**Ward service robot: product brief**

**Who and why**
- Nurses spend much of a shift walking with small items and repeating the same instructions.
- They need a wheeled robot with a screen. It guides visitors, teaches patients, holds video calls and carries small items.

**What it must do**
- Carry 2 kg of medicine boxes and A5 papers in a pocket that comes off for washing.
- Drive at 1 m/s or more and turn on the spot within a 500 mm circle.
- Cross 10 mm door thresholds and ramps of 1:12 with the pocket loaded.
- Face eyes between 0.65 and 1.55 m high from 1 m away, and nod at about 30 degrees a second.
- Run 8 hours on one charge. Charge at a dock, which will be designed to suit, or from our charger with its 5.5 x 2.1 mm plug.

**Safety**
- A stop button halts it within 0.6 m from full speed. It should then stay put, also on a ramp.
- It must not drive down stairs.
- A 10 N press on the screen must not rock it.
- The moving head must not trap a finger.

**Limits**
- Height up to 1,150 mm, mass up to 25 kg.
- Indoors, on hard floors that are sometimes wet. Wiped daily with disinfectant, with no cables showing.

**Business**
- 2,000 a year.
- A middle-priced product: cost matters, but so does a clean look beside a bed.
- We build and assemble service equipment. The tooling budget covers one set of tools for the outer covers, and no costly press or casting dies for the inside.
- Assembly is by hand, with simple jigs.

---

**What the ward asks of the machine**

I budget 21 kg for the robot, so 23 kg with a full pocket. A 1:12 ramp then pulls back with 23 × 9.81 × 0.083 = 19 N. The harder loads are the 10 mm threshold, hard braking with a tall body, and people's hands on the head. I also allow for a 100 N slap on the stop button; the shield's bending between its two props there must still be worked out.

**Turning on the spot**

Two driven wheels on the centre line turn a round body about its own middle, so the 410 mm base is also the turning circle. Driven wheels at one end would need fewer casters, but the body would swing out as it turns. I put four 50 mm casters 133 mm before and behind the axle.

Each driven wheel is a bought 140 mm hub motor rated at 2 N m. The ramp needs 19 × 0.07 / 2 = 0.67 N m from each. At 980 degrees a second the robot does 1.2 m/s.

**Keeping the driven wheels on the floor**

Six wheels on a rigid frame would leave the driven pair hanging over a dip, so something must be sprung. Springing the casters would let the column bow at every stop. I spring the driven wheels instead, 12 mm each way.

A swing arm is the cheap way to do it, but the motor's torque then works on the wheel's grip. With a 60 mm arm, 2 N m shifts 33 N, over half of the 57 N on each wheel. So each wheel's milled aluminium carrier rides upright on two hardened 8 mm rods. Peak torque of 5 N m presses on the ends of the 45 mm bushings with 5 / 0.045 = 111 N. Plain bushes at a friction of 0.15 would drag with 33 N, as much as the two springs give, so these are ball bushings.

Four springs of 16 N, plus the wheel units' own weight of about 25 N a side, put 115 N on the driven wheels. That is 56% of the weight. The casters keep 91 N, which holds the column upright. Rubber sleeves end the travel, and at full rise the tyre is 1 mm below the base shell.

**Stopping, and seeing the edge**

The drivers brake with 1.3 N m a wheel: 37 N, or 1.6 m/s² with a full pocket, so 0.45 m from 1.2 m/s. With the centre of mass about 240 mm up, this takes 33 N off the rear casters, which carry at least 41 N if the weight is centred over the axle.

The stop button must work without the computer. It drops two relays in series, and the motors' phases are joined through resistors. A friction brake in each wheel would also hold on a ramp, but the hub motor I use has none. Hub motors with a spring-applied brake of 1.3 N m, twice what the ramp asks, must replace it and the resistors, at more cost and current. Whether they fit between carrier and shell must still be checked.

Six cliff sensors look down and outward through eyes in the skirt's floor: one before the casters, one behind them and one beside each. The front one sees the floor 76 mm ahead of the caster's contact. That is enough only for creeping, so full speed depends on the depth camera in the chest. The laser scanner looks out of a 21 mm groove above the base, with about 258 degrees clear.

**A spine with covers hung on it**

A column of self-supporting mouldings would save metal, but then every seam would carry load and the head would move with them. I use a 60 × 40 × 2 mm aluminium tube, welded to a foot that is bolted and dowelled to the 4 mm deck. About 30 N at the top of the head is enough to tip the robot, so the tube's foot hardly sees more than 30 N m. Sideways, its weaker way, that is 6 MPa on a section modulus of 5,100 mm³, against some 65 MPa beside the weld. Stress doesn't set the tube's size; its flat faces do. They carry two bent rails for the covers, and the computer, which uses the tube as its heat sink. The yoke sits on sleeves that cross the tube.

**The nodding head**

From a screen about 850 mm high, the eye heights ask for roughly 12 degrees down and 35 up. I give 15 and 40. The head weighs about 2 kg, and its centre of mass is at most 54 mm ahead of the axis, at 15 degrees down: 1.1 N m.

A worm gearmotor holds this without power or a brake. Its 1.5 N m directly on the axis would leave little in hand. A 24 to 48 tooth pair gives about 2.8 N m. The bronze gear is squeezed between friction washers with 680 N and slips at 4 N m, which is 20 N at the head's top, so a forced head puts 4 / 2 = 2 N m on the worm. That is over its rated 1.5 N m: its maker must confirm it, or a stronger gearbox replace it. The 3 mm pin from clutch to shaft then carries 4,000 / 8 = 500 N on each shear face, or 71 MPa.

Two 4 mm steel yoke plates carry the bearings. The neck's top is round about the axis, and the head's collar passes it at about 3 mm, too close for a finger. Lower down the recess opens to an estimated 13 mm.

**Tools for 2,000 a year**

The volume pays for injection moulds, so the covers, pocket, windows and small trim are moulded. The column's covers have 3 mm walls, with draft, and lips at their seams. Screw bosses behind visible faces are thin, against sink marks; trial mouldings must show whether that is enough. ABS serves for most, PC-ABS for the shield, the chest and the head.

Inside, plates are laser cut and rails are laser cut and bent. Posts, sleeves and shafts are turned or sawn from bar. None of these needs a die of its own. Holes that set alignment are reamed in jigs.

**Power and leads**

A 353 Wh battery lies low between the wheels, behind a door in the bottom plate, and plugs itself in as it goes up. The power board sits on the rear shelf and the drive board on the front one. Leads climb the spine in clips. Three cross the tilt axis just beyond the shaft's end, where a nod only bends them.

**Building and opening it**

The base is stacked upward from the bottom plate: posts, rods, wheel units, shelves, deck, spine. Skirt, base shell and groove ring follow, then rails and yoke. The covers go on as column rear, chest, column front and shield. The column front hides the rear's screws, the shield those of chest and front, and the pocket the shield's. The head comes next. The pocket hangs on two keyholes and one screwed catch.

The battery comes out by its door. Scanner, computer and tilt motor lie behind the column covers. The wheels are slower to reach: skirt and bottom plate must come off first.

**Check against the brief**

- Pocket for A5: met; it is about 178 mm wide inside at the rim and comes off with one screw. A5 papers stand out of it by some 60 mm.
- 2 kg of medicine boxes: the weight is met, with 10 N on each hanger, or 0.4 MPa on the 3 mm plate. The room is missed for cartons of tablets: it is at most 178 × 68 × 175 mm, or 2.1 litres, and they weigh well under 1 kg a litre. The ward's boxes must be measured and the pocket enlarged to suit.
- Speed: met, 1.2 m/s. Turning circle: met, 410 mm. The wider base that the 10 N press asks for takes 490 of the 500 mm, so its drift must be tested.
- 1:12 ramp: met for driving.
- 10 mm threshold: to be tested. Going forward, the loaded rear casters need about 56 × 1.33 = 75 N of push, a tyre friction of 0.65. A wet floor needs a run-up.
- Eye heights: met, 0.57 to 1.72 m. Nod speed: to be tested.
- 8 hours: to be tested. At an estimated 35 W, cells worn to 80% ask for a pack of 35 × 8 / 0.8 = 350 Wh. One of 290 Wh would last 8.3 h when new, but only 6.6 h when worn. So the pack has 28 cells of 3.5 Ah and holds 353 Wh: 10.1 h when new, 8.1 h when worn. That leaves almost nothing in hand. The pack must still grow by the brakes' share, and by more if the measured draw is above 35 W.
- Charging: dock contacts and a jack for the given plug are there. The pack needs 7 × 4.2 = 29.4 V, and the brief doesn't give the charger's voltage. It must be confirmed, or a converter added.
- Stop within 0.6 m: estimated at 0.5 m on the level, to be tested, also in the wet. Missed down a 1:12 ramp: even the new brakes leave 37 - 19 = 18 N, so 0.9 m. The controller must hold the robot to 0.8 m/s there, for 0.4 m.
- Staying put after a stop: missed on ramps. At 1:12 it creeps at an estimated 0.25 m/s.
- Stairs: to be tested, forward and in reverse. With a single sensor behind, a caster could cross a slanting edge before the robot stands, so the rear casters have one beside each, like the front ones. The sensors' least lead is then about 42 mm either way while the casters trail. A caster that hasn't swung round yet touches the floor up to 26 mm further out, which leaves 42 - 26 = 16 mm. From 0.35 m/s the robot needs 38 mm to stand. The controller therefore holds it to a creep of 0.15 m/s in reverse, and wherever the depth camera sees no floor. It then stands in 0.15² / (2 × 1.6) = 0.007 m, and 9 mm, or 0.06 s, are left for sensor and controller. All six sensors must move out with the casters when the base is widened. Left where they are, they would lose up to 40 mm of lead, and a caster that hasn't swung round would cross an edge before they see it.
- 10 N press: to be tested. At the screen's top edge it takes 35 N off casters that carry 41 N at the least, if the weight is centred. A centre of mass 8 mm off would use up the rest. The casters must stand 40 mm further out under a 490 mm base, so that the press takes 35 × 266 / 346 = 27 N. Even with ballast up to the 25 kg limit, 25 × 9.81 × 0.139 / 1.0 = 34 N at the head's top would then tip it slantwise, over the line from a driven wheel to a caster. A label below the screen therefore warns people not to lean on the head, and the risk that remains must be judged before release.
- Finger traps: missed. The recess leaves 13 mm, at full downward tilt the chin closes to about 20 mm from the chest, and at full upward tilt the head's back closes to about 14 mm from the top of the pocket's back plate. All three gaps must open to 25 mm, the least for a finger in ISO 13854, by a deeper head on a longer neck and by a lower back plate, and then be tested with a test finger.
- Height: met, about 1,011 mm at the tallest tilt. Mass: estimated at 21 kg, to be weighed. The wider base, the larger pocket, the brakes and what they add to the pack must fit in the 4 kg left.
- Cables: met, none shows. Disinfectant on ABS, PC-ABS and PC, and splashes through the skirt's openings: to be tested.
- Cost: not costed. Parts, and moulds for 15 different mouldings, must be quoted before release. Assembly by hand: to be tried, with jigs for the bonded bushings and sleeves.

The model that follows doesn't have the brakes, what they add to the pack, the wider base, the larger pocket or the wider finger gaps yet. These, and tipping under a lean, hold up its release. Is a run-up at wet thresholds acceptable, or are larger casters worth their cost?

design.py (build123d, millimetres) builds the pieces and their assembly, and ends with product, the parts list, where each made piece names the folder of its shop programs. Its other words: bodies: what moves as one, the first standing still; joins: how the copies of a body hold; joints: a tree, each at 0 in the pose drawn; stops: copies that meet at the end of a range; couples: gears, screws, belts and cables; rolls: how it runs on the floor; springs: their two ends; cables: drawn only; order: each copy with the way it comes from, and how far; show: about six seconds of the product at work; along: threaded on before the wire is fixed; carries: the load of its use; yearly: how many are made in a year; spec: the ratings, loads, sizes and flows of such a product; drives: what moves each axis; tools: tool points with their payload. Part 1 of 3:

FILE: design.py
"""Ward service robot: two sprung hub motors in a round base, a flared column with a pocket, and a screen head that nods."""

import functools
import math
from bisect import bisect
from itertools import accumulate

from build123d import *


# The robot faces +y. Mouldings
WALL = 3
DRAFT = 0.6
SEAM, GLUE_GAP = 0.4, 0.12
BOSS_D, PILOT_D = 8.4, 3.3  # for 4.2 tapping screws, under hidden faces
SKIN_BOSS_D, SKIN_PILOT_D, GUSSET_T, GUSSET_LEAN = 5.8, 2.4, 1.2, 16  # for 2.9 tapping screws, thin enough to leave no sink in a face that shows
CUP_D, CUP_BORE, CUP_FLOOR = 14.5, 9.5, 2.5  # sunk screw seats

# Base shell and skirt
BASE_R, BASE_LOW, BASE_TOP = 205, 42, 156
BASE_BELLY, BASE_SHOULDER_R, BASE_EDGE = (199.5, 100), 187, 10
NOTCH_TOP, NOTCH_HALF, NOTCH_FOOT_HALF = 61, 101, 123
DOCK_EYE_Z, DOCK_EYE_D, DOCK_EYE_BACK, DOCK_LENS = 133, 26, -178, (9, 0.5)
PORT_Z, PORT_SIZE, PORT_R, PORT_FLOOR, PORT_WALL = 85, (48, 32), 6, -194, 2
JACK_X, MAIN_SWITCH_X = 11, -10
PORT_SEAM = (1.2, 0.5)  # the line from the port down to the notch: width, depth
HATCH_SIZE, HATCH_Y = (124, 186), -43  # opening for the spine, the cables and a hand
SHELL_SCREWS = [(x, y) for x in (-88, 88) for y in (-92, 92)]
SKIRT_LOW, SKIRT_TOP, SKIRT_R, SKIRT_TOP_R, SKIRT_EDGE = 19, 66, 195, 198.5, 5
SKIRT_FLAT, SKIRT_FLAT_LEAN = -192.5, 4
SKIRT_SCREWS = [(x, y) for x in (-60, 60) for y in (-68, 68)] + [(0, -140), (0, 140)]
CONTACT_RISE, CONTACT_PITCH, CONTACT_W, CONTACT_T, CONTACT_BEND = (16, 31), 44, 10, 0.5, 1
CONTACT_LINE = [(-27, 0.25), (-17, 0.25), (-14, 3.25), (14, 3.25), (17, 0.25), (27, 0.25)]

# Groove
GROOVE_TOP, GROOVE_R, GROOVE_ROOF_R = 177, 150, 166
GROOVE_SIDE, GROOVE_NOSE = -38, (62, 76)  # the ring draws in toward the scanner
GROOVE_SCREWS = [(x * s, y) for s in (-1, 1) for x, y in ((80, 5), (108, -58))]
LUG_X, LUG_Y, LUG_Z, LUG_T = 76, -108, 210, 2.4
STUD_Y, STUD_Z, STUD_SHOULDER, STUD_GROMMET = 120, 193, 3, (9, 5.2)  # the front's foot snaps on two ball studs

# Column: height, half width, depth behind and before the side seam, fullness behind and before (2 is an ellipse)
PARTING = 10
COLUMN = [
    (174, 171, 181, 161, 2.1, 1.95),
    (184, 171, 181, 161, 2.1, 1.95),
    (193, 166, 176, 156, 2.1, 1.95),
    (206, 155, 165, 145, 2.1, 1.95),
    (225, 138, 148, 129, 2.1, 2),
    (250, 120, 130, 112, 2.1, 2),
    (285, 105, 113, 97, 2.1, 2.1),
    (330, 98, 103, 87, 2.1, 2.2),
    (380, 97, 100, 83, 2.2, 2.3),
    (450, 100, 96, 82, 2.4, 2.4),
    (526, 102, 94, 82, 2.5, 2.5),
    (610, 104, 92, 82, 2.6, 2.5),
    (666, 106, 90, 82, 2.7, 2.5),
    (680, 106, 88, 81, 2.7, 2.5),
    (690, 99, 74, 66, 3, 2.7),
    (702, 90, 56, 38, 3.6, 3.2),
    (712, 84, 47, 19, 4.2, 3.8),
    (724, 81, 44, 13, 4.6, 4),
    (745, 78, 41, 18, 5, 4),
    (775, 76, 37, 27, 5, 4),
    (796, 71, 34, 33, 4.6, 4),
    (809, 66, 32, 32, 4.2, 4),
    (819, 60, 28, 28, 4, 4),
    (827, 53, 20, 20, 4, 4),
    (832, 45, 11, 11, 4, 4),
    (834, 38, 3, 3, 4, 4),
]
FOOT_Z, CROWN_Z = COLUMN[0][0], COLUMN[-1][0]
FACET_Y, FACET_Z, FACET_LEAN = -64, 400, 4.5
FACET_FOOT, FACET_LEDGE = (-102, 280), (-132, 262)
SHIELD_EDGE = [(0, 382), (20, 383), (37, 388), (53, 403), (68, 442), (81, 492), (91, 516), (104, 526), (122, 531)]
BIB_Z, BIB_RISE = 526, 30  # the front seam
LAP, LAP_SKIN, LAP_PLAY = 4, 1.4, 0.2  # at every seam a lip of half the wall lies in a rebate of the next shell
REAR_LIP, SHIELD_LIPS = (180, 515), [(538, 655), (745, 815)]  # the side seam's lips, broken at the shoulders, where the chest is too shallow for a rebate
KEY_T, KEY_REACH, FRONT_KEYS, CHEST_KEYS = 1.2, 7.5, (200, 270, 350, 430, 500), (555, 640, 780)  # ribs that hold the side seam's lip in its rebate
STOP_Z, POWER_Z, BUTTON_D, KNOB_DISH = 451, 412, 16, (12, 1)
CHEST_WINDOW_Z, CHEST_WINDOW = 640, (84, 24)

# Pocket, in the facet's plane: height, half width, depth, fullness
POCKET_Z, POCKET_GAP, POCKET_LEAN = 490, 0.5, 1.2
POCKET = [(11, 38, 4, 3), (14, 53, 22, 3), (21, 66, 38, 3), (35, 78, 52, 3), (58, 85, 62, 3), (100, 89, 68, 3), (185, 93, 72, 3), (215, 94, 73.5, 3)]
POCKET_RIM = [(-84, 175), (-45, 180), (-16, 190), (-3.5, 198)]
COVER_EDGE = [(0, 8), (36, 9), (57, 13), (71, 22), (81, 36), (87, 58), (91, 100), (94.5, 170), (95, 198), (87, 223), (76, 252), (69, 278), (72, 293), (77, 307), (73, 325), (58, 340), (34, 346), (0, 346.5)]
COVER_BEND_Z, COVER_BEND_R = 235, 1100
COVER_RIM = [(-POCKET_GAP, 200), (7, 220), (10.5, 251), (10, 279), (14, 298), (21, 313), (18, 329), (11.5, 340), (1, 352)]  # clear of the head at its stop
HANGER_X, HANGER_Z, HANGER_D, HANGER_DROP, HANGER_WASHER = 62, 630, 7.6, 11, (12, 4.3, 1)
CATCH_Z, CATCH_SIZE, CATCH_T, TONGUE_T = 492, (28, 9), 2.5, 3

# Head, about its tilt axis
PIVOT = (0, PARTING, 800)
TILT, TILT_DOWN, TILT_UP, OVERTRAVEL = 5, -15, 40, 2
HEAD_HALF, HEAD_LOW, HEAD_TOP, HEAD_ARCH = 170, -62, 202, 11
HEAD_LOW_R, HEAD_TOP_R, HEAD_WALL = 30, 44, 2.5
HEAD_RIM, HEAD_FACE = 52, 64
HEAD_BACK = [(HEAD_RIM, 0), (24, 1), (13, 4), (11, 85)]  # depth and inset of the back's curve
RECESS_HALF, RECESS_LOW_HALF, RECESS_DEPTH, RECESS_R = 76, 84, 46.5, 42
COLLAR_R, COLLAR_LOW = 36.5, -13  # round the axis the recess lies within 5 mm of the neck; below, it leaves a finger 13 mm at every tilt
GRILLE_X, GRILLE_Z, GRILLE_R, GRILLE_LOW = 109, -48, 22, -55
GRILLE_SLOTS, GRILLE_PITCH, GRILLE_SLOT_W = 7, 5, 1.8
GRILLE_T, GRILLE_LEDGE = 1.5, 1.8
PLUG_X, PLUG_Z, PLUG_D, PLUG_Y = 125, 163, 9, 16.5
CHIN_SCREW_Z = -50  # behind the grilles
SCREEN_Z, SCREEN_WINDOW, DISPLAY = 52, (312, 176), (322, 4.5, 196)
LEAN_LABEL_Z, LEAN_LABEL = -48, (100, 12, 0.3)  # on the bezel, below the screen
EYE_Z, EYE_PITCH, MIC_Z, MIC_PITCH, MIC_SCREW_X, BAND_BOSS = 164, 30, 183, 30, 88, 5
HEAD_BOSSES = [(x * s, z) for s in (-1, 1) for x, z in ((62, -2), (14, 26))]  # on the recess, which the neck hides

# Chassis
PLATE_R, PLATE_Z, PLATE_T = 190, 25, 3
FLOOR = PLATE_Z + PLATE_T
SHELF_Z, SHELF_T = 66, 4
SHELF_EDGE = [(0, 170), (24, 170), (24, 178), (44, 178), (95, 155), (132, 90), (132, 54)]
DECK_Z, DECK_T, DECK_R, DECK_HALF = 131, 4, 180, 134
DECK_TOP = DECK_Z + DECK_T
POST_FLATS, POST_THREAD, POST_STUD, STUD_THREAD = 12, 14, 14, 12
SHELF_POSTS = [(-120, 64), (-32, 168), (32, 168), (120, 64)]
POSTS = SHELF_POSTS + [(-x, -y) for x, y in SHELF_POSTS]
SERVICE_WINDOW, SERVICE_Y, THROAT_W = (124, 98), -99, 46  # a hand reaches the power board's plugs and fuse; the port's leads come down the throat
BATTERY, PAD_SIZE, PAD_R, PAD_T, PAD_SQUEEZE = (140, 90, 72), (120, 50), 5, 6, 2
DOCK_AT, DOCK_BODY, DOCK_NOSE, DOCK_PITCH = (-42, -34), (20, 11, 11), (16, 7, 7), 28  # the pack plugs itself in as it goes up
BATTERY_HATCH, DOOR, DOOR_T, DOOR_HOLES = (172, 92), (200, 104), 2, (186, 60)
COVER_T, COVER_BEND, COVER_L, COVER_FLANGE, COVER_TAB, COVER_PLAY = 1, 1, 130, 62, (44, 16), 0.5
COVER_SCREWS = [(x, y) for x in (-55, 55) for y in (-55, 55)]
CLIFF_R, CLIFF_BEARINGS, CLIFF_PITCH, CLIFF_EYE, CLIFF_LEAN = 176, (90, 137, 43, 270, 223, 317), 24, 10, 35  # they look outward: one before the casters, one beside each, one behind
BOARD, BOARD_Y, BOARD_HOLES, BOARD_T, BOARD_STANDOFF = (170, 96), 106, (140, 86), 1.6, 10
BOARD_R, BOARD_HOLE_D = 3, 3.2
SCANNER_Y, SCANNER_W, SCANNER_HOLES = 125, 55.6, 43
SCANNER_TAB, SCANNER_PLATE_T, SCANNER_PLATE_SCREWS = 17, 3, [(-18, 88), (18, 88)]  # the scanner lifts out on its plate
COMPUTER_Z, COMPUTER, COMPUTER_HOLES = 255, (100, 64, 34), (110, 36)  # upright on the spine, which is its heat sink
COMPUTER_SOCKETS, SOCKET_PITCH, SOCKET_RISE = ("supply", "bus", "scanner", "button", "head", "display", "depth camera"), 14, 13

# Wheels and casters
WHEEL_D, WHEEL_W, TRACK, HUB_D = 140, 42, 320, 116
AXLE_Z = WHEEL_D / 2
AXLE_D, AXLE_FLATS = 14, 12
WHEEL_HATCH, WHEEL_NOTCH = (46, 128), 136
ROD_X, ROD_Y, ROD_D, ROD_THREAD = 118, 32, 8, 12
RODS = [(x, y) for x in (-ROD_X, ROD_X) for y in (-ROD_Y, ROD_Y)]
ROD_SEAT, ROD_PLAY, ROD_SPIGOT_L, ROD_TOP = 6, 0.02, 2.5, 141  # a spigot stands in the plate; the plain top end guides its spring and the deck
ROD_GUIDE = ROD_D + 0.05
CARRIER_Z, CARRIER_W, BUSHING_D, BUSHING_L = 44, 26, 15, 45
BUSHING_SEAT = BUSHING_D + 0.05  # room for retaining compound
CAP_SIZE, CAP_T, CAP_PITCH, CAP_GAP, CAP_THREAD = (24, 42), 8, 27, 0.5, 14
DROOP, BUMP, STOP_D, STOP_GRIP = 12, 12, 14, 0.2  # for a door sill of 13 mm
SPRING_D, SPRING_WIRE, SPRING_COILS, SPRING_FREE = 19, 1.6, 9.5, 56  # 16 N each at rest: the driven wheels carry 56% of the weight, so they push the casters over a sill, and the casters keep the column upright
SPRING_L = DECK_Z - CARRIER_Z - BUSHING_L
BUMP_GIVE = 3  # the rubber is squeezed so far at the top of the travel, and keeps the tyre off the shell
BUMP_STOP_L = SPRING_L - BUMP + BUMP_GIVE
CASTER_X, CASTER_Y, CASTER_D, CASTER_TRAIL, CASTER_HOLES, CASTER_HATCH = 68, 133, 50, 13, 32, 80
CASTERS = [(x, y) for y in (CASTER_Y, -CASTER_Y) for x in (-CASTER_X, CASTER_X)]

# Spine and rails
SPINE, SPINE_WALL, SPINE_Y, SPINE_TOP = (40, 60), 2, 15, 670
SPINE_FRONT, SPINE_REAR = SPINE_Y + SPINE[1] / 2, SPINE_Y - SPINE[1] / 2
FOOT_W, FOOT_T, FOOT_HOLES, FOOT_VENT = 100, 6, 80, (28, 46)
SPINE_LOW = DECK_TOP + FOOT_T
RAIL_T, RAIL_BEND, RAIL_HALF, BOSS_X = 1.5, 1.5, 58, 45
FRONT_RAIL_Y, FRONT_RAIL_SPAN, FRONT_RAIL_SCREWS = 72, (390, 624), (405, 500)
REAR_RAIL_Y, REAR_RAIL_SPAN, REAR_RAIL_SCREWS = -42, (345, 598), (370, 490, 578)
REAR_BOSS_Z, FRONT_BOSS_Z, CHEST_BOSS_Z, SHIELD_BOSS_Z, PROP_Z = 360, (408, 540), 612, (515, 586), 440
NECK_BOSS_Z, NECK_BOSS_Y = 722, 4
BRACKET_SCREW_Z, BRACKET_SCREW_X, BRACKET_BEND_Z, BRACKET_DIP = 611, 8, 630, 15
BRACKET_LEG, BRACKET_TOP, DEPTH_CAMERA_RISE, DEPTH_CAMERA_HOLES = (30, 28), (60, 30), 20, 45

# Tilt unit
YOKE_X, YOKE_T, YOKE_R = SPINE[0] / 2 + 0.3, 4, 24  # the plates bear on the sleeves' shoulders, clear of the tube
YOKE_BOLTS = [(0, 600), (30, 600), (30, 655)]
SLEEVE_SEAT, SPIGOT_SEAT, SPIGOT_L, YOKE_SLEEVE_BORE = 10, 8, 3.5, 5.3  # reamed seats in the spine and in the plates
SLEEVE_PLAY, SPIGOT_PLAY, YOKE_WASHER = 0.05, 0.03, (15, 5.3, 2)  # thick washers bridge the spigots' seats
YOKE_EDGE = [(SPINE_REAR, 588), (SPINE_FRONT, 588), (SPINE_FRONT, 668), (16, 712), (PARTING + YOKE_R, 792), (PARTING + YOKE_R, 824), (PARTING - YOKE_R, 824), (PARTING - YOKE_R, 785), (-25, 722), (SPINE_REAR, 680)]
MOTOR_LEAN = 10
MODULE, GEAR_TEETH, PINION_TEETH, BACKLASH = 1, 48, 24, 0.06
CENTRES = MODULE * (GEAR_TEETH + PINION_TEETH) / 2
MOTOR_HOLES = [(u, v) for u in (-14, 14) for v in (9 - CENTRES, -33 - CENTRES)]  # the 5840 worm gearbox's four M4
SHAFT_D, SHAFT_PLAY, SHAFT_ENDS, PIN_D = 8, 0.01, (-38.3, 36.2), 3
BEARING_D, BEARING_W, BEARING_FLANGE = 16, 5, (18, 1.1)
BEARING_SEAT = BEARING_D - 0.01  # M7, kept free of zinc
BEARING_X = YOKE_X + YOKE_T + BEARING_FLANGE[1] - BEARING_W
WAVE_WASHER = (10.5, 8.1, 0.2, 0.8)  # outside, bore, strip, fitted height: one at each bearing takes up the yoke's width, within 0.4
ARM_X, ARM_T, ARM_H, ARM_STEP, ARM_PITCH, ARM_THREAD = BEARING_X + BEARING_W + WAVE_WASHER[3], 8, 18, (10.4, 1), 10, 9
ARM_MID = ARM_X + ARM_STEP[1] + ARM_T / 2
STOP_PIN_R = 16
CLUTCH_X, CLUTCH_D, CLUTCH_FLANGE, SLEEVE_D, SLEEVE_L, SLEEVE_FLAT = 19, 38, 3, 14, 27, 6
CLUTCH_L, CLUTCH_NECK_D, CLUTCH_PIN_Z, CLUTCH_THREAD = 36, 12, 32, 9
GEAR_BORE = SLEEVE_D + 0.05  # the gear runs on the sleeve when the clutch slips
LINING_T, GEAR_W, CLUTCH_PLATE_T, DISC_SPRING = 1.5, 8, 2, (28, 14.2, 0.8, 1.3)
PINION_X, PINION_W, PINION_HUB = YOKE_X - 4, 10, (16, 8)
MAGNET = (6, 3)  # magnetised across its diameter
TILT_BOARD, TILT_BOARD_V, TILT_STANDOFF = (38, 96), -35, 22
HEAD_CABLE_X, HEAD_CABLE_SLOT, LEAD_D, LEAD_PITCH = 44.5, 12, 3, 3.5  # three leads cross the tilt axis beyond the shaft's end, so that a nod only bends them
SADDLE_Z, SADDLE_PITCH, NECK_CLAMP_V = 44, 21, -38
FRAME_Y, FRAME_T, FRAME_HALF, FRAME_LOW, FRAME_TOP, FRAME_EAR = RECESS_DEPTH + HEAD_WALL, 3, 150, -57, 148, 16
FRAME_WINDOWS = [((-94, 78), (60, 80)), ((94, 78), (60, 80)), ((0, -32), (130, 24)), ((0, 98), (66, 76))]  # the last lays the board's sockets open
SPEAKER_Z, SPEAKER_EARS = -31, (24, 18)
HEAD_BOARD, HEAD_BOARD_Z, HEAD_BOARD_HOLES, HEAD_STANDOFF = (90, 56), 106, (80, 46), 22
CLIP_Z, AERIAL = (375, 520), (50, 12, 0.4)
AERIALS = [(-110, 85), (110, 85)]

# The middle of each socket on its board
POWER_PLUGS = {"battery": (-56, 37), "drive": (56, 37), "logic": (39, -2), "contacts": (-50, -16), "port": (-31, -16), "dock": (-11, -16), "stop": (6, -16), "computer": (23, -16), "head": (36, -16)}
DRIVE_PLUGS = {"supply": (0, -35), "left motor": (-38, -39), "right motor": (38, -39), "left encoder": (-60, 22), "right encoder": (60, 22), "logic": (16, 42), "computer": (42, 42), "tilt": (42, 31)}
DRIVE_PLUGS |= {f"cliff {k + 1}": (-60 + 12 * k, 42) for k in range(len(CLIFF_BEARINGS))}
TILT_PLUGS = {"bus": (6, -43.5), "motor": (-10, -43.5)}
HEAD_PLUGS = {"supply": (-22, -21), "display": (-2, -21), "data": (18, -21), "right speaker": (-23, 21), "camera": (-8, 21), "microphones": (6, 21), "left speaker": (23, 21)}

CLEAR = {2.5: 2.9, 3: 3.4, 4: 4.5, 5: 5.5, 6: 6.6}  # ISO 273 clearance holes
TAP_DRILL = {3: 2.5, 4: 3.3, 5: 4.2, 6: 5}
STANDOFF_D, CLINCH_D = 4.2, {4: 5.4, 6: 8.7}
DOWEL_D, PRESS = 5, 0.02  # seats of dowels are reamed this much under size
UP, DOWN, FORE, AFT, RIGHT, LEFT = (0, 0, 1), (0, 0, -1), (0, 1, 0), (0, -1, 0), (1, 0, 0), (-1, 0, 0)
LOW = (Align.CENTER, Align.CENTER, Align.MIN)
HIGH = (Align.CENTER, Align.CENTER, Align.MAX)


def tan(degrees):
    return math.tan(math.radians(degrees))


def polar(radius, degrees):
    return radius * math.cos(math.radians(degrees)), radius * math.sin(math.radians(degrees))


def corners(size, x=0, y=0):
    """The four places of a rectangular hole pattern about x, y."""
    w, h = size if isinstance(size, tuple) else (size, size)
    return [(x + i * w / 2, y + j * h / 2) for i in (-1, 1) for j in (-1, 1)]


def across(y):
    """A sketch plane at y, with x to the right and z up. Its normal points aft."""
    return Plane.XZ.offset(-y)


def cone(start, end, d, draft=DRAFT):
    """A drafted boss or pin: d across at start, growing toward end, or shrinking with a negative draft."""
    run = Vector(end) - Vector(start)
    return Solid.make_cone(d / 2, d / 2 + run.length * tan(draft), run.length, Plane(start, z_dir=run))


def facet_y(z):
    return FACET_Y + (z - FACET_Z) * tan(FACET_LEAN)


def smooth(rows, z):
    """The row at height z, on curves that pass through the given rows and never overshoot them."""
    k = min(max(bisect([row[0] for row in rows], z) - 1, 0), len(rows) - 2)
    step = rows[k + 1][0] - rows[k][0]
    t = min(max((z - rows[k][0]) / step, 0), 1)

    def slope(i, c):
        p, q = ((rows[j + 1][c] - rows[j][c]) / (rows[j + 1][0] - rows[j][0]) for j in (max(i - 1, 0), min(i, len(rows) - 2)))
        return step * 2 * p * q / (p + q) if p * q > 0 else 0

    return [(1 - t) ** 2 * ((1 + 2 * t) * rows[k][c] + t * slope(k, c)) + t * t * ((3 - 2 * t) * rows[k + 1][c] + (t - 1) * slope(k + 1, c)) for c in range(1, len(rows[0]))]


def half_body(rows, side, seam, low, high, wall=0, pitch=11, reach=0):
    """A smooth solid through rows (z, half width, depth, fullness), before (side 1) or behind (-1) the plane y = seam.
    With a wall it is the room inside, and ends 1 past that plane, or runs on with its draft by reach."""

    def row(z):
        around = [(smooth(rows, z + dz), across_wall) for across_wall, dz in (polar(wall, a) for a in range(-90, 91, 10))]
        return z, min(r[0] - w for r, w in around), min(r[1] - w for r, w in around), smooth(rows, z)[2]

    fine = [row(low + (high - low) * k / 600) for k in range(601)]
    run = [0, *accumulate(math.hypot(b[0] - a[0], max(abs(b[1] - a[1]), abs(b[2] - a[2]))) for a, b in zip(fine, fine[1:]))]
    count = round(run[-1] / pitch)
    levels = [row(smooth([(s, r[0]) for s, r in zip(run, fine)], run[-1] * k / count)[0]) for k in range(count + 1)]
    sections = []
    for k, (z, half, depth, fullness) in enumerate(levels):
        below, above = levels[max(k - 1, 0)], levels[min(k + 1, count)]
        lean = tan(2 * DRAFT) * min(math.hypot(1, (above[1] - below[1]) / (above[0] - below[0])), 4)
        pull = (8 * 2 ** (-1 / fullness) - 4) / 3
        quarter = [(half, -bool(wall)), (half - lean * pull * depth, pull * depth), (pull * half * (1 - lean * depth / half), depth)]
        poles = [(x, seam + side * y, z) for x, y in quarter + [(-x, y) for x, y in quarter[::-1]]]
        beyond = [(s * (half + lean * reach), seam - side * (1 + reach), z) for s in (-1, 1) if reach]
        closing = [poles[-1], *beyond, poles[0]]
        sections.append(Wire([Edge.make_bspline(poles, [0, 0, 0, 0, 1, 1, 2, 2, 2, 2], 3), *map(Edge.make_line, closing, closing[1:])]))
    return Solid.make_loft(sections)


def mirrored(points):
    """An outline's right half, continued to the left: from the far left to the far right."""
    return [(-x, z) for x, z in points[:0:-1]] + list(points)


def strip(line, thickness, radius):
    """The section of a bent sheet about its middle line."""
    with BuildSketch() as section:
        with BuildLine():
            FilletPolyline(*line, radius=radius + thickness / 2)
        trace(line_width=thickness)
    return section.sketch


# ---------------------------------------------------------------- Base shell, skirt and groove


@functools.cache
def base_body(wall=0):
    """The base's drum. With a wall, the room inside it."""
    with BuildPart() as drum:
        with BuildSketch(Plane.XZ) as profile:
            with BuildLine():
                foot, top = (BASE_R - wall, BASE_LOW - bool(wall)), (BASE_SHOULDER_R - wall * 0.8, BASE_TOP - wall)
                ThreePointArc(foot, (BASE_BELLY[0] - wall, BASE_BELLY[1]), top)
                Polyline(top, (0, top[1]), (0, foot[1]), foot)
            make_face()
            fillet(profile.vertices().group_by(Axis.Y)[-1].sort_by(Axis.X)[-1], BASE_EDGE - wall)
        revolve(axis=Axis.Z)
    return drum.part.rotate(Axis.Z, 90)


def port_plug(inset, inner_y):
    """The port's outline, run through the shell's rear wall."""
    with BuildPart() as plug:
        with BuildSketch(across(inner_y)):
            with Locations((0, PORT_Z)):
                RectangleRounded(PORT_SIZE[0] - 2 * inset, PORT_SIZE[1] - 2 * inset, PORT_R - inset)
        extrude(amount=BASE_R + inner_y + 5, taper=-1)
    return plug.part


def dock_eye(d):
    return cone((0, DOCK_EYE_BACK, DOCK_EYE_Z), (0, -BASE_R, DOCK_EYE_Z), d)


def port_seam(grow=0):
    with BuildPart() as seam:
        with Locations((0, -BASE_R, NOTCH_TOP - 1)):
            Box(PORT_SEAM[0] + 2 * grow, 10, PORT_Z - PORT_SIZE[1] / 2 - NOTCH_TOP + 2, align=LOW)
        add(base_body(PORT_SEAM[1] + grow), mode=Mode.SUBTRACT)
    return seam.part


def scanner_outline(grow=0):
    """The scanner's foot, with its plate's tab behind it."""
    with BuildSketch() as outline:
        with Locations((0, SCANNER_Y - SCANNER_TAB / 2)):
            RectangleRounded(SCANNER_W + 2 * grow, SCANNER_W + SCANNER_TAB + 2 * grow, 6)
    return outline.sketch


def base_notch():
    with BuildPart() as notch:
        with BuildSketch(across(-BASE_R / 2)) as outline:
            Polygon((-NOTCH_FOOT_HALF - 3, BASE_LOW - 2.6), (NOTCH_FOOT_HALF + 3, BASE_LOW - 2.6), (NOTCH_HALF, NOTCH_TOP), (-NOTCH_HALF, NOTCH_TOP), align=None)
            fillet(outline.vertices().group_by(Axis.Y)[-1], 10)
        extrude(amount=BASE_R)
    return notch.part


def make_base_shell():
    with BuildPart() as shell:
        add(base_body())
        add(base_body(WALL), mode=Mode.SUBTRACT)
        add(base_notch(), mode=Mode.SUBTRACT)
        add([port_plug(0, PORT_FLOOR + PORT_WALL), dock_eye(DOCK_EYE_D), port_seam()], mode=Mode.SUBTRACT)
        with BuildSketch(Plane.XY.offset(BASE_TOP)):
            with Locations((0, HATCH_Y)):
                RectangleRounded(*HATCH_SIZE, 20)
            add(scanner_outline(1))
        extrude(amount=-WALL, taper=1, mode=Mode.SUBTRACT)
        for x, y in SHELL_SCREWS:  # seats on the deck
            add(cone((x, y, DECK_TOP), (x, y, BASE_TOP - 1), CUP_D))
            add(cone((x, y, DECK_TOP + CUP_FLOOR), (x, y, BASE_TOP), CUP_BORE), mode=Mode.SUBTRACT)
            add(cone((x, y, DECK_TOP), (x, y, DECK_TOP + CUP_FLOOR), CLEAR[4]), mode=Mode.SUBTRACT)
        for x, y in GROOVE_SCREWS:
            add(cone((x, y, BASE_TOP - 13), (x, y, BASE_TOP - 1), BOSS_D))
            add(cone((x, y, BASE_TOP), (x, y, BASE_TOP - 13), PILOT_D, -DRAFT), mode=Mode.SUBTRACT)
    return shell.part


def make_port_cup():
    with BuildPart() as cup:
        add(port_plug(GLUE_GAP, PORT_FLOOR + PORT_WALL))
        add(base_body(), mode=Mode.INTERSECT)
        add(port_plug(PORT_WALL, PORT_FLOOR), mode=Mode.SUBTRACT)
        with BuildSketch(across(PORT_FLOOR + PORT_WALL)):
            with Locations((JACK_X, PORT_Z)):
                Circle(8.2 / 2)
            with Locations((MAIN_SWITCH_X, PORT_Z)):
                Circle(12.2 / 2)
        extrude(amount=PORT_WALL, mode=Mode.SUBTRACT)
    return cup.part


def make_dock_window():
    with BuildPart() as window:
        add(dock_eye(DOCK_EYE_D - 2 * GLUE_GAP))
        add(base_body(), mode=Mode.INTERSECT)
        add(cone((0, DOCK_EYE_BACK, DOCK_EYE_Z), (0, -BASE_R, DOCK_EYE_Z), DOCK_EYE_D - 5, -DRAFT) & base_body(2), mode=Mode.SUBTRACT)
        add((dock_eye(DOCK_LENS[0]) & base_body(-DOCK_LENS[1])) - base_body(1))
    return window.part


CLIFF_SENSORS = [polar(CLIFF_R, bearing) for bearing in CLIFF_BEARINGS]
CLIFF_SCREWS = [tuple(Vector(CLIFF_R, s * CLIFF_PITCH / 2).rotate(Axis.Z, bearing))[:2] for bearing in CLIFF_BEARINGS for s in (-1, 1)]


def cliff_sights(z):
    """Where the cliff sensors' lines of sight cross the height z."""
    return [polar(CLIFF_R + (FLOOR - z) * tan(CLIFF_LEAN), bearing) for bearing in CLIFF_BEARINGS]


CONTACT_FACE = Plane((0, SKIRT_FLAT, SKIRT_LOW), x_dir=RIGHT, z_dir=(0, -1, -tan(SKIRT_FLAT_LEAN)))
CONTACT_HOLES = [(x, rise) for rise in CONTACT_RISE for x in (-CONTACT_PITCH / 2, CONTACT_PITCH / 2)]


@functools.cache
def skirt_body(wall=0):
    """The skirt's tray, flat at the rear for the charge contacts. With a wall, the room inside it."""
    with BuildPart() as tray:
        with Locations(Location((0, 0, SKIRT_LOW + wall), (0, 0, 90))):
            Cone(SKIRT_R - wall, SKIRT_TOP_R - wall, SKIRT_TOP - SKIRT_LOW - wall + bool(wall), align=LOW)
        fillet(tray.edges().filter_by(GeomType.CIRCLE).sort_by(Axis.Z)[0], SKIRT_EDGE - wall)
        split(bisect_by=CONTACT_FACE.offset(-wall), keep=Keep.BOTTOM)
    return tray.part


def make_skirt(drilled=True):
    with BuildPart() as skirt:
        add(skirt_body())
        add(skirt_body(WALL), mode=Mode.SUBTRACT)
        with BuildSketch(Plane.XY.offset(SKIRT_LOW)):
            with Locations((-TRACK / 2, 0), (TRACK / 2, 0)):
                RectangleRounded(*WHEEL_HATCH, 17)
            with Locations(*CASTERS):
                Circle(CASTER_HATCH / 2)
            with Locations(*cliff_sights(SKIRT_LOW + WALL / 2)):
                Circle(CLIFF_EYE / 2 + 1)
            RectangleRounded(DOOR[0] + 4, DOOR[1] + 4, 10)
        extrude(amount=WALL + 1, taper=1, mode=Mode.SUBTRACT)
        for x, y in SKIRT_SCREWS:
            add(cone((x, y, PLATE_Z), (x, y, SKIRT_LOW + 1), CUP_D))
            add(cone((x, y, PLATE_Z - CUP_FLOOR), (x, y, SKIRT_LOW), CUP_BORE), mode=Mode.SUBTRACT)
            add(cone((x, y, PLATE_Z), (x, y, PLATE_Z - CUP_FLOOR), CLEAR[3]), mode=Mode.SUBTRACT)
        if drilled:
            with BuildSketch(CONTACT_FACE):
                with Locations(*CONTACT_HOLES):
                    Circle(CLEAR[3] / 2)
            extrude(amount=-WALL, mode=Mode.SUBTRACT)
    return skirt.part


def groove_well(wall, high):
    """The ring's wall: round behind, and drawn in before so that the scanner sees about 258 degrees."""
    side = math.sqrt(GROOVE_R**2 - GROOVE_SIDE**2)
    with BuildPart() as well:
        with BuildSketch(Plane.XY.offset(BASE_TOP + wall)) as outline:
            with BuildLine():
                ThreePointArc((-side, GROOVE_SIDE), (0, -GROOVE_R), (side, GROOVE_SIDE))
                Polyline((side, GROOVE_SIDE), GROOVE_NOSE, (-GROOVE_NOSE[0], GROOVE_NOSE[1]), (-side, GROOVE_SIDE))
            make_face()
            fillet(outline.vertices(), 15)
            if wall:
                offset(amount=-wall)
        extrude(amount=high - BASE_TOP - wall, dir=UP, taper=-1.5)
    return well.part


STUDS = [(x, STUD_Y, STUD_Z) for x in (-LUG_X, LUG_X)]


def lug(x, y, foot, top):
    """An upright tab whose rear face lies on y near its top, with two ribs before it."""
    lean = (top - foot - 9) * tan(DRAFT)
    with BuildPart() as tab:
        with BuildSketch(Plane.XY.offset(foot)):
            with Locations((x, y - lean)):
                Rectangle(20, LUG_T + 2 * lean, align=(Align.CENTER, Align.MIN))
            with Locations((x - 8.6, y), (x + 8.6, y)):
                Rectangle(2.8, 12, align=(Align.CENTER, Align.MIN))
        extrude(amount=top - foot, taper=DRAFT)
    return tab.part


def make_groove_ring(drilled=True):
    with BuildPart() as ring:
        with BuildSketch(Plane.XY.offset(GROOVE_TOP + WALL)):
            Circle(GROOVE_ROOF_R)
        extrude(amount=-WALL, taper=1)
        with BuildSketch(Plane.XY.offset(GROOVE_TOP)):
            add(scanner_outline(1))
        extrude(amount=WALL, taper=1, mode=Mode.SUBTRACT)
        add(groove_well(0, GROOVE_TOP + 1))
        add(groove_well(WALL, GROOVE_TOP + WALL + 1), mode=Mode.SUBTRACT)
        with BuildSketch(Plane.XY.offset(BASE_TOP + WALL)):
            with Locations((0, HATCH_Y)):
                RectangleRounded(*HATCH_SIZE, 20)
            with Locations(*GROOVE_SCREWS):
                Circle(CLEAR[4] / 2)
        extrude(amount=-WALL, taper=1, mode=Mode.SUBTRACT)
        for x in (-LUG_X, LUG_X):  # forks for the screws of the rear's foot, and eyes for the studs of the front's
            add([lug(x, LUG_Y, BASE_TOP + WALL, LUG_Z + 5), lug(x, -STUD_Y, GROOVE_TOP + WALL, STUD_Z + 9).mirror(Plane.XZ)])
            with BuildSketch(across(LUG_Y - 1)):
                Polygon((x - 1.6, LUG_Z - 1.8), (x + 1.6, LUG_Z - 1.8), (x + 1.9, LUG_Z + 6), (x - 1.9, LUG_Z + 6), align=None)
            extrude(amount=-5, mode=Mode.SUBTRACT)
        if drilled:
            with Locations(*[Plane(place, z_dir=FORE) for place in STUDS]):
                Cylinder(STUD_GROMMET[0] / 2, 4 * LUG_T, mode=Mode.SUBTRACT)
    return ring.part


# ---------------------------------------------------------------- Column shells


def facet_cut(wall):
    """What the flat of the back takes off the column."""
    start = Vector(FACET_Y + wall, FACET_Z)
    top = Vector(facet_y(CROWN_Z) + wall, CROWN_Z)
    foot, ledge = Vector(FACET_FOOT) + Vector(wall, -wall / 2), Vector(FACET_LEDGE) + Vector(0, -wall * 1.4)
    with BuildPart() as cut:
        with BuildSketch(Plane.YZ):
            with BuildLine():
                Polyline(foot, ledge, (-BASE_R, ledge.Y), (-BASE_R, CROWN_Z), top, start)
                TangentArc(start, foot, tangent=start - top)
            make_face()
        extrude(amount=BASE_R, both=True)
    return cut.part


@functools.cache
def column_body(side, upper, wall=0):
    """A quarter of the column: behind (-1) or before (1) the side seam, lower or upper. With a wall, the room inside it."""
    rows = [(z, half, *((rear, full_rear) if side < 0 else (front, full_front))) for z, half, rear, front, full_rear, full_front in COLUMN]
    past, reach = 2 * bool(wall), (LAP + 2) * (side < 0 and wall >= WALL)
    if upper:
        body = half_body(rows, side, PARTING, (SHIELD_EDGE[0][1] if side < 0 else BIB_Z) - 12 - past, CROWN_Z - wall, wall, 8, reach)
    else:
        body = half_body(rows, side, PARTING, FOOT_Z - 1 - past, BIB_Z + (20 if side < 0 else 60) + past, wall, reach=reach)
    return body - facet_cut(wall) if side < 0 else body


def shield_zone(grow=0):
    """The shield's share of the rear half, with the draft of its edge."""
    with BuildPart() as zone:
        for y, spread in ((PARTING + 5, grow), (-GROOVE_R, grow + 3)):
            edge = [(x * (1 + spread / 90), z - spread) for x, z in mirrored(SHIELD_EDGE)]
            with BuildSketch(across(y)):
                with BuildLine():
                    Spline(*edge)
                    Polyline(edge[-1], (edge[-1][0], CROWN_Z + 10), (edge[0][0], CROWN_Z + 10), edge[0])
                make_face()
        loft(ruled=True)
    return zone.part


def bib_plane(drop=0):
    return Plane((0, PARTING, BIB_Z - drop), x_dir=RIGHT, z_dir=(0, -tan(BIB_RISE), 1))


def foot_plane(side):
    """The column's lower edge, drafted from the side seam."""
    return Plane((0, PARTING, FOOT_Z), x_dir=RIGHT, z_dir=(0, -side * tan(DRAFT), 1))


def screw_boss(x, y, z, side, skin, d=SKIN_BOSS_D, pilot=SKIN_PILOT_D):
    """A boss that stands on the inside of skin and ends at y, cored down to the wall, with four gussets."""
    near, far = (x, y, z), (x, y + side * 35, z)
    with BuildPart() as boss:
        with BuildSketch(Plane(near, x_dir=RIGHT, z_dir=(0, side, 0)).offset(1)):
            Rectangle(30, GUSSET_T)
            Rectangle(GUSSET_T, 30)
        extrude(amount=33, taper=-DRAFT)
        add(cone(near, far, d - 2, GUSSET_LEAN), mode=Mode.INTERSECT)
        add(cone(near, far, d))
        add(cone(near, far, pilot, -DRAFT), mode=Mode.SUBTRACT)
        add(skin, mode=Mode.INTERSECT)
    return boss.part


def seam_band(low, high, start, end):
    """The slice of the column between two heights, from start to end before the side seam."""
    with BuildPart() as band:
        with BuildSketch(across(PARTING + start)):
            with Locations((0, (low + high) / 2)):
                Rectangle(2 * BASE_R, high - low)
        extrude(amount=start - end, taper=2)
    return band.part


def seam_lip(upper, low, high):
    """The lip that a rear shell reaches across the side seam. The room inside the shell is still to be taken from it."""
    return column_body(1, upper, LAP_SKIN + LAP_PLAY) & seam_band(low, high, -0.5, LAP)


def seam_rebate(upper, low, high):
    return column_body(1, upper, LAP_SKIN) & seam_band(low - 1, high + 1, -0.5, LAP + SEAM)


def seam_keys(upper, heights):
    """Ribs of a front shell, square to its wall, that reach behind the lip."""
    with BuildPart() as keys:
        with BuildSketch(across(PARTING + SEAM)):
            for z in heights:
                slope = math.degrees(math.atan((smooth(COLUMN, z - 1)[0] - smooth(COLUMN, z + 1)[0]) / 2))
                for s in (-1, 1):
                    with Locations((s * smooth(COLUMN, z)[0], z)):
                        Rectangle(2 * KEY_REACH, KEY_T, rotation=s * slope)
        extrude(amount=-70, taper=-DRAFT)
    roots = column_body(1, upper, WALL / 2) & seam_band(BASE_TOP, CROWN_Z + 1, LAP + SEAM, BASE_R)
    return [keys.part & roots, keys.part & column_body(-1, upper, WALL + LAP_PLAY)]


def make_column_rear():
    skin = column_body(-1, False, WALL / 2)
    with BuildPart() as shell:
        add(column_body(-1, False))
        add(shield_zone(SEAM) - column_body(-1, False, LAP_SKIN + LAP_PLAY), mode=Mode.SUBTRACT)
        add(seam_lip(False, *REAR_LIP))
        add([column_body(-1, False, WALL), shield_zone(-LAP)], mode=Mode.SUBTRACT)
        split(bisect_by=foot_plane(-1))
        for s in (-1, 1):
            add(screw_boss(s * BOSS_X, REAR_RAIL_Y, REAR_BOSS_Z, -1, skin))
            add(screw_boss(s * LUG_X, LUG_Y, LUG_Z, -1, skin))
    return shell.part


def make_column_front():
    skin = column_body(1, False, WALL / 2)
    with BuildPart() as shell:
        add(column_body(1, False))
        add([column_body(1, False, WALL), seam_rebate(False, *REAR_LIP)], mode=Mode.SUBTRACT)
        add(column_body(1, False, LAP_SKIN).split(bib_plane(LAP + SEAM)), mode=Mode.SUBTRACT)
        split(bisect_by=bib_plane(SEAM), keep=Keep.BOTTOM)
        split(bisect_by=foot_plane(1))
        split(bisect_by=across(PARTING + SEAM), keep=Keep.BOTTOM)
        add(seam_keys(False, FRONT_KEYS))
        add([screw_boss(x, FRONT_RAIL_Y, z, 1, skin) for x in (-BOSS_X, BOSS_X) for z in FRONT_BOSS_Z])
        add([screw_boss(x, y + STUD_SHOULDER, z, 1, skin) for x, y, z in STUDS])
    return shell.part


SHIELD_CUPS = [(x, REAR_RAIL_Y, z) for z in SHIELD_BOSS_Z for x in (-BOSS_X, BOSS_X)] + [(0, NECK_BOSS_Y, NECK_BOSS_Z)]
HANGER_Y = facet_y(HANGER_Z) - POCKET_GAP - WALL - 0.6


def make_shield():
    skin = column_body(-1, True, WALL / 2)
    with BuildPart() as shell:
        add(column_body(-1, True))
        add(shield_zone(), mode=Mode.INTERSECT)
        add(column_body(-1, True, LAP_SKIN) - shield_zone(-LAP - SEAM), mode=Mode.SUBTRACT)
        add([seam_lip(True, *span) for span in SHIELD_LIPS])
        add(column_body(-1, True, WALL), mode=Mode.SUBTRACT)
        for x, y, z in SHIELD_CUPS:
            add(cone((x, y, z), (x, FACET_Y, z), CUP_D) & skin)
            add(cone((x, y - CUP_FLOOR, z), (x, FACET_Y, z), CUP_BORE), mode=Mode.SUBTRACT)
            add(cone((x, y, z), (x, y - CUP_FLOOR, z), CLEAR[4 if x else 3]), mode=Mode.SUBTRACT)
        for s in (-1, 1):  # props beside the stop button, and the pocket's hangers
            add(screw_boss(s * BOSS_X, REAR_RAIL_Y, PROP_Z, -1, skin, 8, 5))
            middle, tip, root = ((s * HANGER_X, y, HANGER_Z) for y in (facet_y(HANGER_Z) + WALL / 2, HANGER_Y, HANGER_Y + 14))
            add([cone(tip, middle, HANGER_D), cone(root, middle, HANGER_D)])
            add(cone(tip, root, 2.8, -DRAFT), mode=Mode.SUBTRACT)
        add(cone((0, facet_y(CATCH_Z) + 9, CATCH_Z), (0, facet_y(CATCH_Z) + 1, CATCH_Z), 6.5))
        add(cone((0, facet_y(CATCH_Z) - 1, CATCH_Z), (0, facet_y(CATCH_Z) + 9, CATCH_Z), 2.3, -DRAFT), mode=Mode.SUBTRACT)
        for z in (STOP_Z, POWER_Z):
            add(cone((0, facet_y(z) + 5, z), (0, facet_y(z) - 2, z), BUTTON_D + 0.4), mode=Mode.SUBTRACT)
    return shell.part


def chest_opening(inset=0):
    with BuildPart() as opening:
        with BuildSketch(across(FRONT_RAIL_Y)):
            with Locations((0, CHEST_WINDOW_Z)):
                SlotOverall(CHEST_WINDOW[0] - 2 * inset, CHEST_WINDOW[1] - 2 * inset)
        extrude(amount=-35, taper=-1.5)
    return opening.part


def neck_slots(grow=0):
    """The ways of the head's two arms and of its cables through the neck."""
    slots = []
    for x, width, low, high in ((-ARM_MID, ARM_T + 1.6, -32, 26), (ARM_MID, ARM_T + 1.6, -32, 26), (HEAD_CABLE_X, HEAD_CABLE_SLOT - 1, -8, 24)):
        with BuildPart() as slot:
            for y, spread, rise in ((12, 0, 0), (40, 1, 24)):
                with BuildSketch(across(PARTING + y)):
                    with Locations((x, PIVOT[2] + (low + high + rise - spread) / 2)):
                        Rectangle(width + spread + 2 * grow, high + rise - low + spread + 2 * grow)
            loft(ruled=True)
        slots.append(slot.part)
    return slots


def make_chest():
    skin = column_body(1, True, WALL / 2)
    with BuildPart() as shell:
        add(column_body(1, True))
        split(bisect_by=bib_plane())
        add(column_body(1, True, LAP_SKIN + LAP_PLAY).split(bib_plane(LAP)))
        add([column_body(1, True, WALL), *[seam_rebate(True, *span) for span in SHIELD_LIPS]], mode=Mode.SUBTRACT)
        split(bisect_by=across(PARTING + SEAM), keep=Keep.BOTTOM)
        add([chest_opening(), *neck_slots()], mode=Mode.SUBTRACT)
        add(seam_keys(True, CHEST_KEYS))
        add([screw_boss(x, FRONT_RAIL_Y, CHEST_BOSS_Z, 1, skin) for x in (-BOSS_X, BOSS_X)])
        tip, root = (0, NECK_BOSS_Y, NECK_BOSS_Z), (0, PARTING + smooth(COLUMN, NECK_BOSS_Z)[2] - WALL / 2, NECK_BOSS_Z)
        add(cone(tip, root, SKIN_BOSS_D) - cone(tip, root, SKIN_PILOT_D, -DRAFT))
    return shell.part


def make_camera_window():
    with BuildPart() as window:
        add(chest_opening(GLUE_GAP))
        add(column_body(1, True), mode=Mode.INTERSECT)
        add(column_body(1, True, 2), mode=Mode.SUBTRACT)
    return window.part


# ---------------------------------------------------------------- Pocket

POCKET_TIP = Rot(-POCKET_LEAN, 0, 0)  # the back plate's draft for the core that leaves upward
COVER_FRONT, COVER_REAR = -POCKET_GAP, -POCKET_GAP - WALL
HANGER_RISE = (HANGER_Z - POCKET_Z) / math.cos(math.radians(FACET_LEAN))


def pocket_body(wall=0):
    return POCKET_TIP * half_body(POCKET, -1, COVER_REAR + 1, POCKET[0][0] + wall, POCKET[-1][0] + bool(wall), wall, 8)


def tipped(plane):
    return Plane(POCKET_TIP * plane.location)


def cover_face(y):
    """A face of the back plate from the side: straight behind the pocket, then curling toward the head."""
    return [Line((y, -60), (y, COVER_BEND_Z)), JernArc((y, COVER_BEND_Z), (0, 1), COVER_BEND_R - y, -15)]


def before_cover(y):
    """All that lies before the plate's face at the depth y."""
    with BuildPart() as room:
        with BuildSketch(tipped(Plane.YZ)):
            with BuildLine():
                line, arc = cover_face(y)
                Polyline(arc @ 1, (90, (arc @ 1).Y), (90, -60), line @ 0)
            make_face()
        extrude(amount=GROOVE_R, both=True)
    return room.part


def cover_prism(rear_inset, front_inset):
    """The back plate's outline, drafted from behind the plate to beyond its rim."""
    middle = (COVER_EDGE[0][1] + COVER_EDGE[-1][1]) / 2
    with BuildPart() as prism:
        for y, inset in ((-5, rear_inset), (25, front_inset)):
            with BuildSketch(tipped(across(y))):
                with BuildLine():
                    Spline(*[(x * (1 - inset / 80), middle + (z - middle) * (1 - inset / middle)) for x, z in COVER_EDGE], tangents=((1, 0), (-1, 0)))
                    mirror(about=Plane.YZ)
                make_face()
        loft(ruled=True)
    return prism.part


def pocket_mouth(drop=0):
    """All that lies above the pocket's rim."""
    rim = [(y, z - drop) for y, z in POCKET_RIM]
    with BuildPart() as mouth:
        with BuildSketch(tipped(Plane.YZ)):
            with BuildLine():
                Spline(*rim)
                Polyline(rim[-1], (60, rim[-1][1]), (60, 400), (rim[0][0], 400), rim[0])
            make_face()
        extrude(amount=GROOVE_R, both=True)
    return mouth.part


def make_pocket():
    with BuildPart() as bowl:
        add(pocket_body())
        add([pocket_body(WALL), pocket_mouth()], mode=Mode.SUBTRACT)
    with BuildPart() as pocket:
        with BuildSketch(tipped(Plane.YZ)):  # the plate, with a rim that reaches toward the neck
            with BuildLine():
                Spline(*COVER_RIM)
                Polyline(COVER_RIM[-1], (-10, COVER_RIM[-1][1]), (-10, 0), (COVER_FRONT, 0), COVER_RIM[0])
            make_face()
        extrude(amount=GROOVE_R - 10, both=True)
        add(before_cover(COVER_REAR), mode=Mode.INTERSECT)
        add(cover_prism(0, 0.5), mode=Mode.INTERSECT)
        add(cover_prism(WALL, WALL - 0.5) & before_cover(COVER_FRONT), mode=Mode.SUBTRACT)
        with BuildSketch(tipped(across(-TONGUE_T))):  # the tongue that the catch clamps on the shield
            with Locations((0, CATCH_Z - POCKET_Z + 3)):
                RectangleRounded(CATCH_SIZE[0] - 2, 14, 2)
        extrude(amount=-TONGUE_T)
        with BuildSketch(tipped(across(0))):  # keyholes
            with Locations((0, CATCH_Z - POCKET_Z + 0.1)):
                Circle(2)
            with Locations((-HANGER_X, HANGER_RISE - HANGER_DROP), (HANGER_X, HANGER_RISE - HANGER_DROP)):
                Circle(HANGER_WASHER[0] / 2 + 0.5)
                with Locations((0, HANGER_DROP / 2)):
                    SlotCenterToCenter(HANGER_DROP, HANGER_D + 0.6, rotation=90)
        extrude(amount=WALL + 1, mode=Mode.SUBTRACT)
        add(bowl.part)
    return pocket.part


def make_pocket_catch():
    """A wedge that holds the pocket's tongue down, with its outer face square to the screw."""
    with BuildPart() as catch:
        with BuildSketch(across(1)):
            RectangleRounded(*CATCH_SIZE, 2)
            Circle(3.2 / 2, mode=Mode.SUBTRACT)
        extrude(amount=CATCH_T + 1, taper=1)
        split(bisect_by=Plane((0, 0, 0), z_dir=(0, -1, tan(FACET_LEAN))))
    return catch.part


# ---------------------------------------------------------------- Head


def head_outline(inset):
    half, low, top = HEAD_HALF - inset, HEAD_LOW + inset, HEAD_TOP - inset
    shoulder = top - HEAD_ARCH * (half / HEAD_HALF) ** 2
    with BuildSketch() as outline:
        with BuildLine():
            Polyline((-half, shoulder), (-half, low), (half, low), (half, shoulder))
            ThreePointArc((half, shoulder), (0, top), (-half, shoulder))
        make_face()
        for level, radius, least in ((-1, HEAD_TOP_R, 14), (0, HEAD_LOW_R, 8)):
            fillet(outline.vertices().group_by(Axis.Y)[level], least + (radius - least) * math.exp(-inset / (radius - least)))
    return outline.sketch


@functools.cache
def head_body(wall=0):
    """The head's pillow-shaped back. With a wall, the room inside it."""
    curve = Edge.make_bezier(*HEAD_BACK)
    rows = [curve @ (k / 14) + (curve % (k / 14)).cross(Vector(UP)) * wall for k in range(15)]
    rows[0] = Vector(HEAD_RIM + bool(wall), wall)
    return Solid.make_loft([across(row.X) * head_outline(row.Y).face().outer_wire() for row in rows])


def head_recess(wall=0):
    """The hollow in which the neck's round top lies, with a collar round the axis."""
    with BuildPart() as recess:
        with BuildSketch(across(RECESS_DEPTH + wall)) as outline:
            top, low = COLLAR_R + wall, HEAD_LOW - 20
            Polygon((-RECESS_LOW_HALF - wall, low), (RECESS_LOW_HALF + wall, low), (RECESS_HALF + wall, top), (-RECESS_HALF - wall, top), align=None)
            fillet(outline.vertices().group_by(Axis.Y)[-1], RECESS_R + wall)
        extrude(amount=RECESS_DEPTH + 10, taper=-1)
        with BuildSketch(across(COLLAR_R + wall)):
            with Locations((0, COLLAR_LOW + wall)):
                Rectangle(2 * HEAD_HALF, HEAD_TOP, align=(Align.CENTER, Align.MIN))
        extrude(amount=COLLAR_R - HEAD_RIM, taper=-2, mode=Mode.SUBTRACT)
    return recess.part


def grille_opening(x, inset=0):
    with BuildPart() as opening:
        with BuildSketch(across(HEAD_RIM - 8)):
            with Locations((x, GRILLE_Z)):
                Circle(GRILLE_R - inset)
            split(bisect_by=Plane.XZ.offset(-GRILLE_LOW - inset), keep=Keep.BOTTOM)
        extrude(amount=HEAD_RIM, taper=-1)
    return opening.part


def head_windows(grow=0):
    """The openings in the recess for the arms and for the cables."""
    with BuildPart() as windows:
        with BuildSketch(across(COLLAR_R + HEAD_WALL + 0.5)):
            with Locations((-ARM_MID, 0), (ARM_MID, 0)):
                Rectangle(ARM_T + 0.6 + 2 * grow, ARM_H + 0.6 + 2 * grow)
            with Locations((HEAD_CABLE_X, 6)):
                RectangleRounded(HEAD_CABLE_SLOT + 2 * grow, 26 + 2 * grow, 3)
        extrude(amount=HEAD_WALL + 1, taper=-2)
    return windows.part

def make_head_back():
    skin = head_body(HEAD_WALL / 2)
    with BuildPart() as back:
        add(head_body())
        add([head_body(HEAD_WALL) - head_recess(HEAD_WALL), head_recess()], mode=Mode.SUBTRACT)
        add(head_windows(), mode=Mode.SUBTRACT)
        for x in (-GRILLE_X, GRILLE_X):  # sunk seats with a ledge
            add(grille_opening(x) - head_body(GRILLE_T), mode=Mode.SUBTRACT)
            add(grille_opening(x, GRILLE_LEDGE), mode=Mode.SUBTRACT)
        for x, z in HEAD_BOSSES:
            tip, root = (x, FRAME_Y, z), (x, COLLAR_R + HEAD_WALL / 2, z)
            add(cone(tip, root, SKIN_BOSS_D) - cone(tip, root, SKIN_PILOT_D, -DRAFT))
        for x in (-PLUG_X, PLUG_X):
            add(cone((x, FRAME_Y, PLUG_Z), (x, 0, PLUG_Z), PLUG_D + 3.4) & skin)
            add(cone((x, PLUG_Y + 5, PLUG_Z), (x, FRAME_Y - CUP_FLOOR, PLUG_Z), PLUG_D - 0.8, -DRAFT), mode=Mode.SUBTRACT)
            add(cone((x, PLUG_Y + 5, PLUG_Z), (x, 0, PLUG_Z), PLUG_D), mode=Mode.SUBTRACT)
            add(cone((x, FRAME_Y, PLUG_Z), (x, FRAME_Y - CUP_FLOOR, PLUG_Z), CLEAR[3]), mode=Mode.SUBTRACT)
    return back.part


def make_speaker_grille():
    with BuildPart() as grille:
        add(grille_opening(0, GLUE_GAP))
        add(head_body().translate((-GRILLE_X, 0, 0)), mode=Mode.INTERSECT)
        add(head_body(GRILLE_T).translate((-GRILLE_X, 0, 0)), mode=Mode.SUBTRACT)
        with BuildSketch(across(HEAD_RIM - 17)):
            for k in range(GRILLE_SLOTS):
                x = (k - (GRILLE_SLOTS - 1) / 2) * GRILLE_PITCH
                low, high = GRILLE_LOW + 4, GRILLE_Z + math.sqrt((GRILLE_R - 4) ** 2 - x * x)
                with Locations((x, (low + high) / 2)):
                    SlotOverall(high - low + 0.8, GRILLE_SLOT_W + 0.4, rotation=90)
        extrude(amount=HEAD_RIM - 17, taper=DRAFT, mode=Mode.SUBTRACT)
    return grille.part


BEZEL_BACK = HEAD_FACE - WALL
BEZEL_BOSSES = [(s * x, z) for x, z in ((PLUG_X, PLUG_Z), (GRILLE_X, CHIN_SCREW_Z)) for s in (-1, 1)]
BAND_BOSSES = [(s * x, z) for x, z in ((EYE_PITCH / 2, EYE_Z), (MIC_SCREW_X, MIC_Z)) for s in (-1, 1)]
MICROPHONES = [((k - 2.5) * MIC_PITCH, MIC_Z) for k in range(6)]


def make_bezel():
    with BuildPart() as bezel:
        extrude(across(HEAD_RIM) * head_outline(0), amount=HEAD_FACE - HEAD_RIM, dir=FORE, taper=2)
        fillet(bezel.edges().group_by(Axis.Y)[-1], 3)
        extrude(across(HEAD_RIM) * head_outline(HEAD_WALL + 0.25), amount=2, dir=AFT, taper=4)
        extrude(across(HEAD_RIM - 2) * head_outline(4), amount=BEZEL_BACK - HEAD_RIM + 2, dir=FORE, taper=DRAFT, mode=Mode.SUBTRACT)
        with BuildSketch(across(BEZEL_BACK)):
            with Locations((0, SCREEN_Z)):
                RectangleRounded(*SCREEN_WINDOW, 2)
        extrude(amount=-WALL, taper=-20, mode=Mode.SUBTRACT)
        for (x, z), d in [((0, EYE_Z), 9)] + [(place, 1.6) for place in MICROPHONES]:
            add(cone((x, BEZEL_BACK, z), (x, HEAD_FACE, z), d, 5), mode=Mode.SUBTRACT)
        for places, y, d, pilot in ((BEZEL_BOSSES, HEAD_RIM, 6, 2.3), (BAND_BOSSES, BEZEL_BACK - BAND_BOSS, 4.8, 1.75)):
            for x, z in places:
                add(cone((x, y, z), (x, BEZEL_BACK, z), d))
                add(cone((x, y, z), (x, BEZEL_BACK + 1, z), pilot, -DRAFT), mode=Mode.SUBTRACT)
    return bezel.part


# ---------------------------------------------------------------- Chassis


def holes(places, d):
    """Round holes in the sketch at hand."""
    with Locations(*places):
        Circle(d / 2, mode=Mode.SUBTRACT)


def pairs(places, pitch):
    return [(x + s * pitch / 2, y) for x, y in places for s in (-1, 1)]


def make_bottom_plate():
    with BuildPart() as plate:
        with BuildSketch() as outline:
            Circle(PLATE_R)
            with Locations((-PLATE_R, 0), (PLATE_R, 0)):
                RectangleRounded(2 * (PLATE_R - TRACK / 2) + WHEEL_HATCH[0], WHEEL_NOTCH, 6, mode=Mode.SUBTRACT)
            with Locations(*pairs([(0, -PLATE_R)], CONTACT_PITCH)):  # room for the charge contacts' nuts
                RectangleRounded(14, 14, 3, mode=Mode.SUBTRACT)
            for x, y in CASTERS:
                SlotCenterPoint((2 * x, 2 * y), (x, y), CASTER_HATCH, mode=Mode.SUBTRACT)
            RectangleRounded(*BATTERY_HATCH, 6, mode=Mode.SUBTRACT)
            holes(cliff_sights(PLATE_Z + PLATE_T / 2), CLIFF_EYE)
            holes(POSTS, CLEAR[5])
            holes(RODS, ROD_SEAT)
            holes(SKIRT_SCREWS + COVER_SCREWS + corners(DOOR_HOLES) + CLIFF_SCREWS, 3)
        extrude(amount=PLATE_T)
    return plate.part


def make_battery_door():
    with BuildPart() as door:
        with BuildSketch():
            RectangleRounded(*DOOR, 8)
            holes(corners(DOOR_HOLES), CLEAR[3])
        extrude(amount=DOOR_T)
    return door.part


def make_shelf():
    with BuildPart() as shelf:
        with BuildSketch() as outline:
            Polygon(*mirrored(SHELF_EDGE)[::-1], align=None)
            fillet([v for v in outline.vertices() if v.X], 3)
            holes(SHELF_POSTS, CLEAR[6])
            holes([place for x, y in CASTERS[:2] for place in corners(CASTER_HOLES, x, y)], 4)
            holes(corners(BOARD_HOLES, 0, BOARD_Y), STANDOFF_D)
        extrude(amount=SHELF_T)
    return shelf.part


SPINE_BOLTS = corners(FOOT_HOLES, 0, SPINE_Y)
SPINE_DOWELS = pairs([(0, SPINE_Y)], FOOT_HOLES)
